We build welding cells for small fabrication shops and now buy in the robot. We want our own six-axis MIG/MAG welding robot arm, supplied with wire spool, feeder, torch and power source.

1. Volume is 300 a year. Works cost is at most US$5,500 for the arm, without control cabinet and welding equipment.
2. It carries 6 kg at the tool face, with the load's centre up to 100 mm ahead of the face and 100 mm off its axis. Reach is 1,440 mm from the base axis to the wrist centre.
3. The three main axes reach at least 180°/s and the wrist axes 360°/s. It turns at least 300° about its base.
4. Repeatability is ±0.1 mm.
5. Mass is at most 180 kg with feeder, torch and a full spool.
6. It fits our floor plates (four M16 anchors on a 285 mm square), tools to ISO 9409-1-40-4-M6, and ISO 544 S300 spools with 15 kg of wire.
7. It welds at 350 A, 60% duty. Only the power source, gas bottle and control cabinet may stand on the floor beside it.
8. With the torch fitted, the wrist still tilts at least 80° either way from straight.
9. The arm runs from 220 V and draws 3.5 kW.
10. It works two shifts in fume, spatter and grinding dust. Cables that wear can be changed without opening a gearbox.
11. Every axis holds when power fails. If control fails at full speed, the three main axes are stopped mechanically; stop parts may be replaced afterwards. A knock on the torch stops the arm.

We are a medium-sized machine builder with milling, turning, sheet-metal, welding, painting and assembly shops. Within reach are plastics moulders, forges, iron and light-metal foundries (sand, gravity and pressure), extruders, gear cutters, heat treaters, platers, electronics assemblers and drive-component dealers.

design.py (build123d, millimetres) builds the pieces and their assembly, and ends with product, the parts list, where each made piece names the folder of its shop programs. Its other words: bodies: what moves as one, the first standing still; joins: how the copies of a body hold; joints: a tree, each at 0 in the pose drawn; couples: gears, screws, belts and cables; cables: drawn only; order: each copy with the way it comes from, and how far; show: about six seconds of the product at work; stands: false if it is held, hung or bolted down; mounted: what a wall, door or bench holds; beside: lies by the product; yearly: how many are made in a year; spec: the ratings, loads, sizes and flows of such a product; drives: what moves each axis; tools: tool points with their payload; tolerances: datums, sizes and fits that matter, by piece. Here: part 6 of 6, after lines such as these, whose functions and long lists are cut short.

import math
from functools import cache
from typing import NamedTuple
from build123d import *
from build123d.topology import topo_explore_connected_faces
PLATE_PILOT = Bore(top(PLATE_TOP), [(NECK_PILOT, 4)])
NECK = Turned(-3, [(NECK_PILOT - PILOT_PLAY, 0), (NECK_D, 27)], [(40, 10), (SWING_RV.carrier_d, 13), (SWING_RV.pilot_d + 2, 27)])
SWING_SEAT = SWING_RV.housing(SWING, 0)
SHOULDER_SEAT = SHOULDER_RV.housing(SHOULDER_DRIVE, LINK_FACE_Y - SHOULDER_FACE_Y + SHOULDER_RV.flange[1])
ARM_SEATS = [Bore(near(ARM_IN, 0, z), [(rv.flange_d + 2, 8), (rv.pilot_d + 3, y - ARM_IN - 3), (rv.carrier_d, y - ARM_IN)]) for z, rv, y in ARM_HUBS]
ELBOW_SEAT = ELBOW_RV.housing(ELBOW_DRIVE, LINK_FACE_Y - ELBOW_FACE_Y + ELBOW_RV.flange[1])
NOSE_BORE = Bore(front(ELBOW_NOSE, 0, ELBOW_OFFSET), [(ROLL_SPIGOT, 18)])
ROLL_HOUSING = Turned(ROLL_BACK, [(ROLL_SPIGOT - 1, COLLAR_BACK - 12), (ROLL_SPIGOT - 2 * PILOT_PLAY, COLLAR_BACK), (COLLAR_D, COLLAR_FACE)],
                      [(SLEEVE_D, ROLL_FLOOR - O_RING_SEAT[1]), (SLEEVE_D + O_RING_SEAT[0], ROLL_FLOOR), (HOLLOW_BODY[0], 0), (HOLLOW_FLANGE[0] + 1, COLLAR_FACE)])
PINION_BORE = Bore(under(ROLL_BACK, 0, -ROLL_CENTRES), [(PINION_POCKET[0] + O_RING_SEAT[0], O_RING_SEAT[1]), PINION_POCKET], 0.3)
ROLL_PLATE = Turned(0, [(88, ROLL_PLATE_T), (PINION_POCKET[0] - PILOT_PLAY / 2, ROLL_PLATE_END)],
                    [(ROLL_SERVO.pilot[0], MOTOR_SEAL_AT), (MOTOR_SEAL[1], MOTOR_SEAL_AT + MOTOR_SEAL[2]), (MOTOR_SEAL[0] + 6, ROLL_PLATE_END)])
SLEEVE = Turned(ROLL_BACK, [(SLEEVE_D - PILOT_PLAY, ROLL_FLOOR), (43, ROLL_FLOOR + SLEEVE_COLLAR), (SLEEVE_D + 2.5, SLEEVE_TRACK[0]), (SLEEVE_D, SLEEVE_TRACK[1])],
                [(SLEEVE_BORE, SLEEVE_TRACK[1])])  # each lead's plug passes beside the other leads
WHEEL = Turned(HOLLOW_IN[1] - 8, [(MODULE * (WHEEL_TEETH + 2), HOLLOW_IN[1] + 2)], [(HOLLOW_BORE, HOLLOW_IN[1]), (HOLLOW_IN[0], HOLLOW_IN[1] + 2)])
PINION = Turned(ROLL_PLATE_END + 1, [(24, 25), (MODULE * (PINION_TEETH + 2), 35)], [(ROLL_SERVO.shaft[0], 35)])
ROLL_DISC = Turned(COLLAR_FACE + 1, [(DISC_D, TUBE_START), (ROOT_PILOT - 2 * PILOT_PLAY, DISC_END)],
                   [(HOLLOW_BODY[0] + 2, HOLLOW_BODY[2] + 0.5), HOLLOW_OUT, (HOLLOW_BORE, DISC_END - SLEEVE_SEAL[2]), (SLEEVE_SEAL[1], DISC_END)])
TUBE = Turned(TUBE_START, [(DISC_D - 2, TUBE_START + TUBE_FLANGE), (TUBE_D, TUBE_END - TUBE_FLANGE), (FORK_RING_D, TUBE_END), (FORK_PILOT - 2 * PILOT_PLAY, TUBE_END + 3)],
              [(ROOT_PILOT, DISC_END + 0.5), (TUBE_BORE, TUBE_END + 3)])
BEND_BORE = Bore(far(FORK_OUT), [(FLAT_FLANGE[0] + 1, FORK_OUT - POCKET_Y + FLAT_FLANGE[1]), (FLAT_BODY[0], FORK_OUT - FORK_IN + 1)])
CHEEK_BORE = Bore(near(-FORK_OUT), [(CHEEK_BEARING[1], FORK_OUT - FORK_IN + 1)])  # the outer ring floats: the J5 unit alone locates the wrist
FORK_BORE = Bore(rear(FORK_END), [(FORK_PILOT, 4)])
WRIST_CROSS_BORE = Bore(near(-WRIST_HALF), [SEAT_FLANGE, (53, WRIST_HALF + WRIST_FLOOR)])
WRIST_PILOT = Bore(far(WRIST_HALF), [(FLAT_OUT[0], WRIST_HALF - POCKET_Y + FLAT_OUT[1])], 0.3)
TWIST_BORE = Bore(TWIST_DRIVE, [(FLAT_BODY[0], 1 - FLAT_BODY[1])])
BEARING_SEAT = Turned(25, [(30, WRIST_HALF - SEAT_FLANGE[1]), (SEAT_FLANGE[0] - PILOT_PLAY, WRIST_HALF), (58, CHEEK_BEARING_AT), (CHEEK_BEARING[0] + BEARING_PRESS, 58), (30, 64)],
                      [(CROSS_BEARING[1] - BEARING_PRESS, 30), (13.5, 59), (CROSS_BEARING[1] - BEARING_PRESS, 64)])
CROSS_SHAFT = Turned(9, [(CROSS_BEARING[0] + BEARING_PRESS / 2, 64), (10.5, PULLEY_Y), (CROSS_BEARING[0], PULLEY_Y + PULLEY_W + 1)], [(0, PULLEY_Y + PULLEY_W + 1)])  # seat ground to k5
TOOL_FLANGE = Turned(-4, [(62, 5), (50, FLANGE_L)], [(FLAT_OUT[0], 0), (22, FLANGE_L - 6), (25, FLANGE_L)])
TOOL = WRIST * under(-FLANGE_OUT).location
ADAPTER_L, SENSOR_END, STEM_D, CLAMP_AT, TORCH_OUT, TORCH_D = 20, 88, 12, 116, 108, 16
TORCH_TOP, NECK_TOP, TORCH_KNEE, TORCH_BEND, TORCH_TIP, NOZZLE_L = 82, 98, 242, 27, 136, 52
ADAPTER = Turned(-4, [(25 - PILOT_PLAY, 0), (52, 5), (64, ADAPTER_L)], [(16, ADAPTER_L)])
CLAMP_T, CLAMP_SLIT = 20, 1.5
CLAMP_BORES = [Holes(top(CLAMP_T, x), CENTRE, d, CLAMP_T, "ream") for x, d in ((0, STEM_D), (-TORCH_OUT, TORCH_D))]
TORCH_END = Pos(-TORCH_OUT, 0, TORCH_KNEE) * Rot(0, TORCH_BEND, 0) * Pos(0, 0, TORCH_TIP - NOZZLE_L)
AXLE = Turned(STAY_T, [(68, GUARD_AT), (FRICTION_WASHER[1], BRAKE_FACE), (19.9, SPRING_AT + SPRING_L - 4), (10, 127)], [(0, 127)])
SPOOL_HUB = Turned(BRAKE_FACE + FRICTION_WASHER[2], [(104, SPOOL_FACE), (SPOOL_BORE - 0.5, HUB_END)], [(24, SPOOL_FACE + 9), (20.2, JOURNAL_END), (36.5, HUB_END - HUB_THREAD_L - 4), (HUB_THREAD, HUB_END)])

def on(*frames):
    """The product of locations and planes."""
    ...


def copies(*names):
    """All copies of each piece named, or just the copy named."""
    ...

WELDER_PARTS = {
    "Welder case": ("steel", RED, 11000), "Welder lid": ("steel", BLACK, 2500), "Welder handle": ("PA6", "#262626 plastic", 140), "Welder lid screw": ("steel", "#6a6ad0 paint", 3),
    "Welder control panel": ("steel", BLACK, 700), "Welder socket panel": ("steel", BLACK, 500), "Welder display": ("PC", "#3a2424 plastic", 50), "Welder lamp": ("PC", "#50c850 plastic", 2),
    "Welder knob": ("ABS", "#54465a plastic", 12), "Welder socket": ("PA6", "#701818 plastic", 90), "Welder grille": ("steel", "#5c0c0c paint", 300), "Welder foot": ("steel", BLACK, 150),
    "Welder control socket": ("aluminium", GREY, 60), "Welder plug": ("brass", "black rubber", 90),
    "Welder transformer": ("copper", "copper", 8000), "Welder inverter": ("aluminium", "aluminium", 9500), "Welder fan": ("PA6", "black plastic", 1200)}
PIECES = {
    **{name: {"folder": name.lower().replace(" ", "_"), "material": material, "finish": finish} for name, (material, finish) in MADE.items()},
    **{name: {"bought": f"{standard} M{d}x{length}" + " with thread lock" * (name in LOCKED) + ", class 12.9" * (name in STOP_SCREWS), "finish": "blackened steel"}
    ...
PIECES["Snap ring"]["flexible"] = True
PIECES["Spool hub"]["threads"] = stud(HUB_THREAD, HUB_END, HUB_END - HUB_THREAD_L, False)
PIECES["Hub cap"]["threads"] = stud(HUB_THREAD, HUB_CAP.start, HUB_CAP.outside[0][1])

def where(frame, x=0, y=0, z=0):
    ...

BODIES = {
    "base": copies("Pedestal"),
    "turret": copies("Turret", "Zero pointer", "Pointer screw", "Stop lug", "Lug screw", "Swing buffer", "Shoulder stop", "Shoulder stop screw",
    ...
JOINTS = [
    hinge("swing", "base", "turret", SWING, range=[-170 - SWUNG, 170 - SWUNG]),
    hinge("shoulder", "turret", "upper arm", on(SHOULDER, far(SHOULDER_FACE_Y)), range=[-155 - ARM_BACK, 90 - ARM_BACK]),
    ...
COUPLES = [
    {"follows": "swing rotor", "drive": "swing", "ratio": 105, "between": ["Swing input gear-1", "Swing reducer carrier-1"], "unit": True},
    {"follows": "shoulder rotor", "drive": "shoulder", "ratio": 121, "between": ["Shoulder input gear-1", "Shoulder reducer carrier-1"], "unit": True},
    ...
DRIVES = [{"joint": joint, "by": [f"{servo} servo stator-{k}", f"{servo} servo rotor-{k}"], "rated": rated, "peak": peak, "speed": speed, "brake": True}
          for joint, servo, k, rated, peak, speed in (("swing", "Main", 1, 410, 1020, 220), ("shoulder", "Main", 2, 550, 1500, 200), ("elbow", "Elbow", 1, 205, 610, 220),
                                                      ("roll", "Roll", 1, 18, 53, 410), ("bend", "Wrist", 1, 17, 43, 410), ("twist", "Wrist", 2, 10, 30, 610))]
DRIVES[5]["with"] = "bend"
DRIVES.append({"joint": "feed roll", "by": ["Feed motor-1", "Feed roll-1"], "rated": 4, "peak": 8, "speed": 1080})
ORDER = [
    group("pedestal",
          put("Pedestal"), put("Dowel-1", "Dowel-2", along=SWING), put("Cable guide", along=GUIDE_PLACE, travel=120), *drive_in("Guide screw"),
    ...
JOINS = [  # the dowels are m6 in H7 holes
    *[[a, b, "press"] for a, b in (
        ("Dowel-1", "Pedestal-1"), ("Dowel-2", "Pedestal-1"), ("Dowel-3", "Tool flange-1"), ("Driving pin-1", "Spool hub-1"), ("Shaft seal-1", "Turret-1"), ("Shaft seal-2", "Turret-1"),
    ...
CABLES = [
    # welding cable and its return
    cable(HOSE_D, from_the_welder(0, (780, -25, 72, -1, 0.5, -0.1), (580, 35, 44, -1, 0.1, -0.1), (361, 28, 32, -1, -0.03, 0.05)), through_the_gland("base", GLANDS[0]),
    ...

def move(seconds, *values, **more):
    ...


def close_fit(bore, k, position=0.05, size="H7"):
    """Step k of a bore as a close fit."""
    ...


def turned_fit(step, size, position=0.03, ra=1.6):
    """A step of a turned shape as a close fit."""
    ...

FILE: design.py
# Lip seals sit in H8 bores. Bearing seats are drawn with their press, so js6 and JS6 on those sizes give k6 on the journal and M6 in the bores.
FITS = {
    "Turret": [close_fit(SWING_SEAT[0], 0), close_fit(SWING_SEAT[0], 1, size="H8"), close_fit(SWING_SEAT[2], 0),
               close_fit(SHOULDER_SEAT[0], 1), close_fit(SHOULDER_SEAT[0], 2, size="H8"), close_fit(SHOULDER_SEAT[2], 0)],
    "Upper arm": [close_fit(bore, 2, 0.1) for bore in ARM_SEATS],
    "Elbow housing": [close_fit(ELBOW_SEAT[0], 1), close_fit(ELBOW_SEAT[0], 2, size="H8"), close_fit(ELBOW_SEAT[2], 0), close_fit(NOSE_BORE, 0)],
    "Fork": [close_fit(BEND_BORE, 1), close_fit(CHEEK_BORE, 0), close_fit(FORK_BORE, 0)],
    "Wrist body": [close_fit(WRIST_CROSS_BORE, 0), close_fit(WRIST_PILOT, 0), close_fit(TWIST_BORE, 0)],
    "Top plate": [close_fit(PLATE_PILOT, 0, 0.1)],
    "Neck": [turned_fit(NECK.outside[0], "h7"), turned_fit(NECK.inside[1], "H7")],
    "Roll housing": [turned_fit(ROLL_HOUSING.outside[1], "h7"), turned_fit(ROLL_HOUSING.inside[0], "H7"), turned_fit(ROLL_HOUSING.inside[2], "H7"),
                     close_fit(PINION_BORE, 1) | {"at": PINION_BORE.face.offset(-4).origin}],
    "Roll motor plate": [turned_fit(ROLL_PLATE.outside[1], "h7"), turned_fit(ROLL_PLATE.inside[0], "H7"), turned_fit(ROLL_PLATE.inside[1], "H8")],
    "Cable sleeve": [turned_fit(SLEEVE.outside[0], "h7"), turned_fit(SLEEVE.outside[-1], "h8", ra=0.4)],
    "Roll pinion": [turned_fit(PINION.inside[0], "H7")],
    "Roll wheel": [turned_fit(WHEEL.inside[1], "H7")],
    "Roll disc": [turned_fit(ROLL_DISC.outside[1], "h7"), turned_fit(ROLL_DISC.inside[1], "H7"), turned_fit(ROLL_DISC.inside[-1], "H8")],
    "Forearm tube": [turned_fit(TUBE.outside[-1], "h7", 0.05), turned_fit(TUBE.inside[0], "H7", 0.05)],
    "Bearing seat": [turned_fit(BEARING_SEAT.outside[1], "h7"), turned_fit(BEARING_SEAT.outside[3], "js6", ra=0.8),
                     *[turned_fit(step, "JS6", ra=0.8) for step in BEARING_SEAT.inside[::2]]],
    "Cross shaft": [turned_fit(CROSS_SHAFT.outside[0], "js5", ra=0.4), turned_fit(CROSS_SHAFT.outside[-1], "h7")],
    "Tool flange": [turned_fit(TOOL_FLANGE.outside[1], "h8"), turned_fit(TOOL_FLANGE.inside[0], "H7"), turned_fit(TOOL_FLANGE.inside[-1], "H7")],
    "Torch adapter": [turned_fit(ADAPTER.outside[0], "h7"), turned_fit(ADAPTER.inside[0], "H7")],
    "Torch clamp": [{"at": bore.face.offset(-CLAMP_T / 2).origin, "d": bore.d, "size": "H7"} for bore in CLAMP_BORES],
    "Spool axle": [turned_fit(AXLE.outside[2], "h9", 0.1)],
    "Spool hub": [turned_fit(SPOOL_HUB.inside[1], "H11", 0.1)],
}

product = {
    "name": "Six-axis MIG/MAG welding robot arm",
    "yearly": 300,
    "pieces": PIECES, "bodies": BODIES, "joins": JOINS, "joints": JOINTS, "couples": COUPLES, "drives": DRIVES,
    "tools": [{"on": "Tool flange-1", "at": where(TOOL), "payload_kg": 6}],
    "cables": CABLES,
    "order": ORDER,
    "show": [
        move(0.9, 50, 0, -17, -84, 101, 34, 0), move(1.4, 63, 3, -18, -78, 95, 28, 150, steady=True), move(0.6, -10, 12, 12, 0, 20, 0, 150),
        move(0.8, -109, -22, 9, 62, -34, -82, 150), move(1.4, -111, -11, -2, 60, -34, -80, 300, steady=True), move(0.9, 0, 0, 0, 0, 0, 0, 300)],
    "stands": False, "mounted": ["Pedestal-1"], "beside": copies(*WELDER_PARTS),  # the four M16 anchors belong to the floor; the power source stands on its own feet
    "tolerances": {piece: {"general": "ISO 2768-mK", "features": features} for piece, features in FITS.items()} | {"together": [["Turret", "Shoulder stop"]]},
    "spec": {
        "grams": 137000 + 16000,
        "volts": 220, "watts": 3500,  # the arm's supply rating, without the power source: an estimate, about three quarters of the six servos' 4750 W
        "mates": [["Tool flange-1", "PCD 40"]],
        "loads": [{"on": "Tool flange-1", "newtons": 60, "way": [0, 0, -1], "at": where(TOOL)}],
        "flows": [{"of": "shielding gas", "bar": 0.1, "in": where(TOOL, -TORCH_OUT, 0, TORCH_TOP + 3), "out": where(on(TOOL, TORCH_END), 4, 0, NOZZLE_L - 4)}]},
}
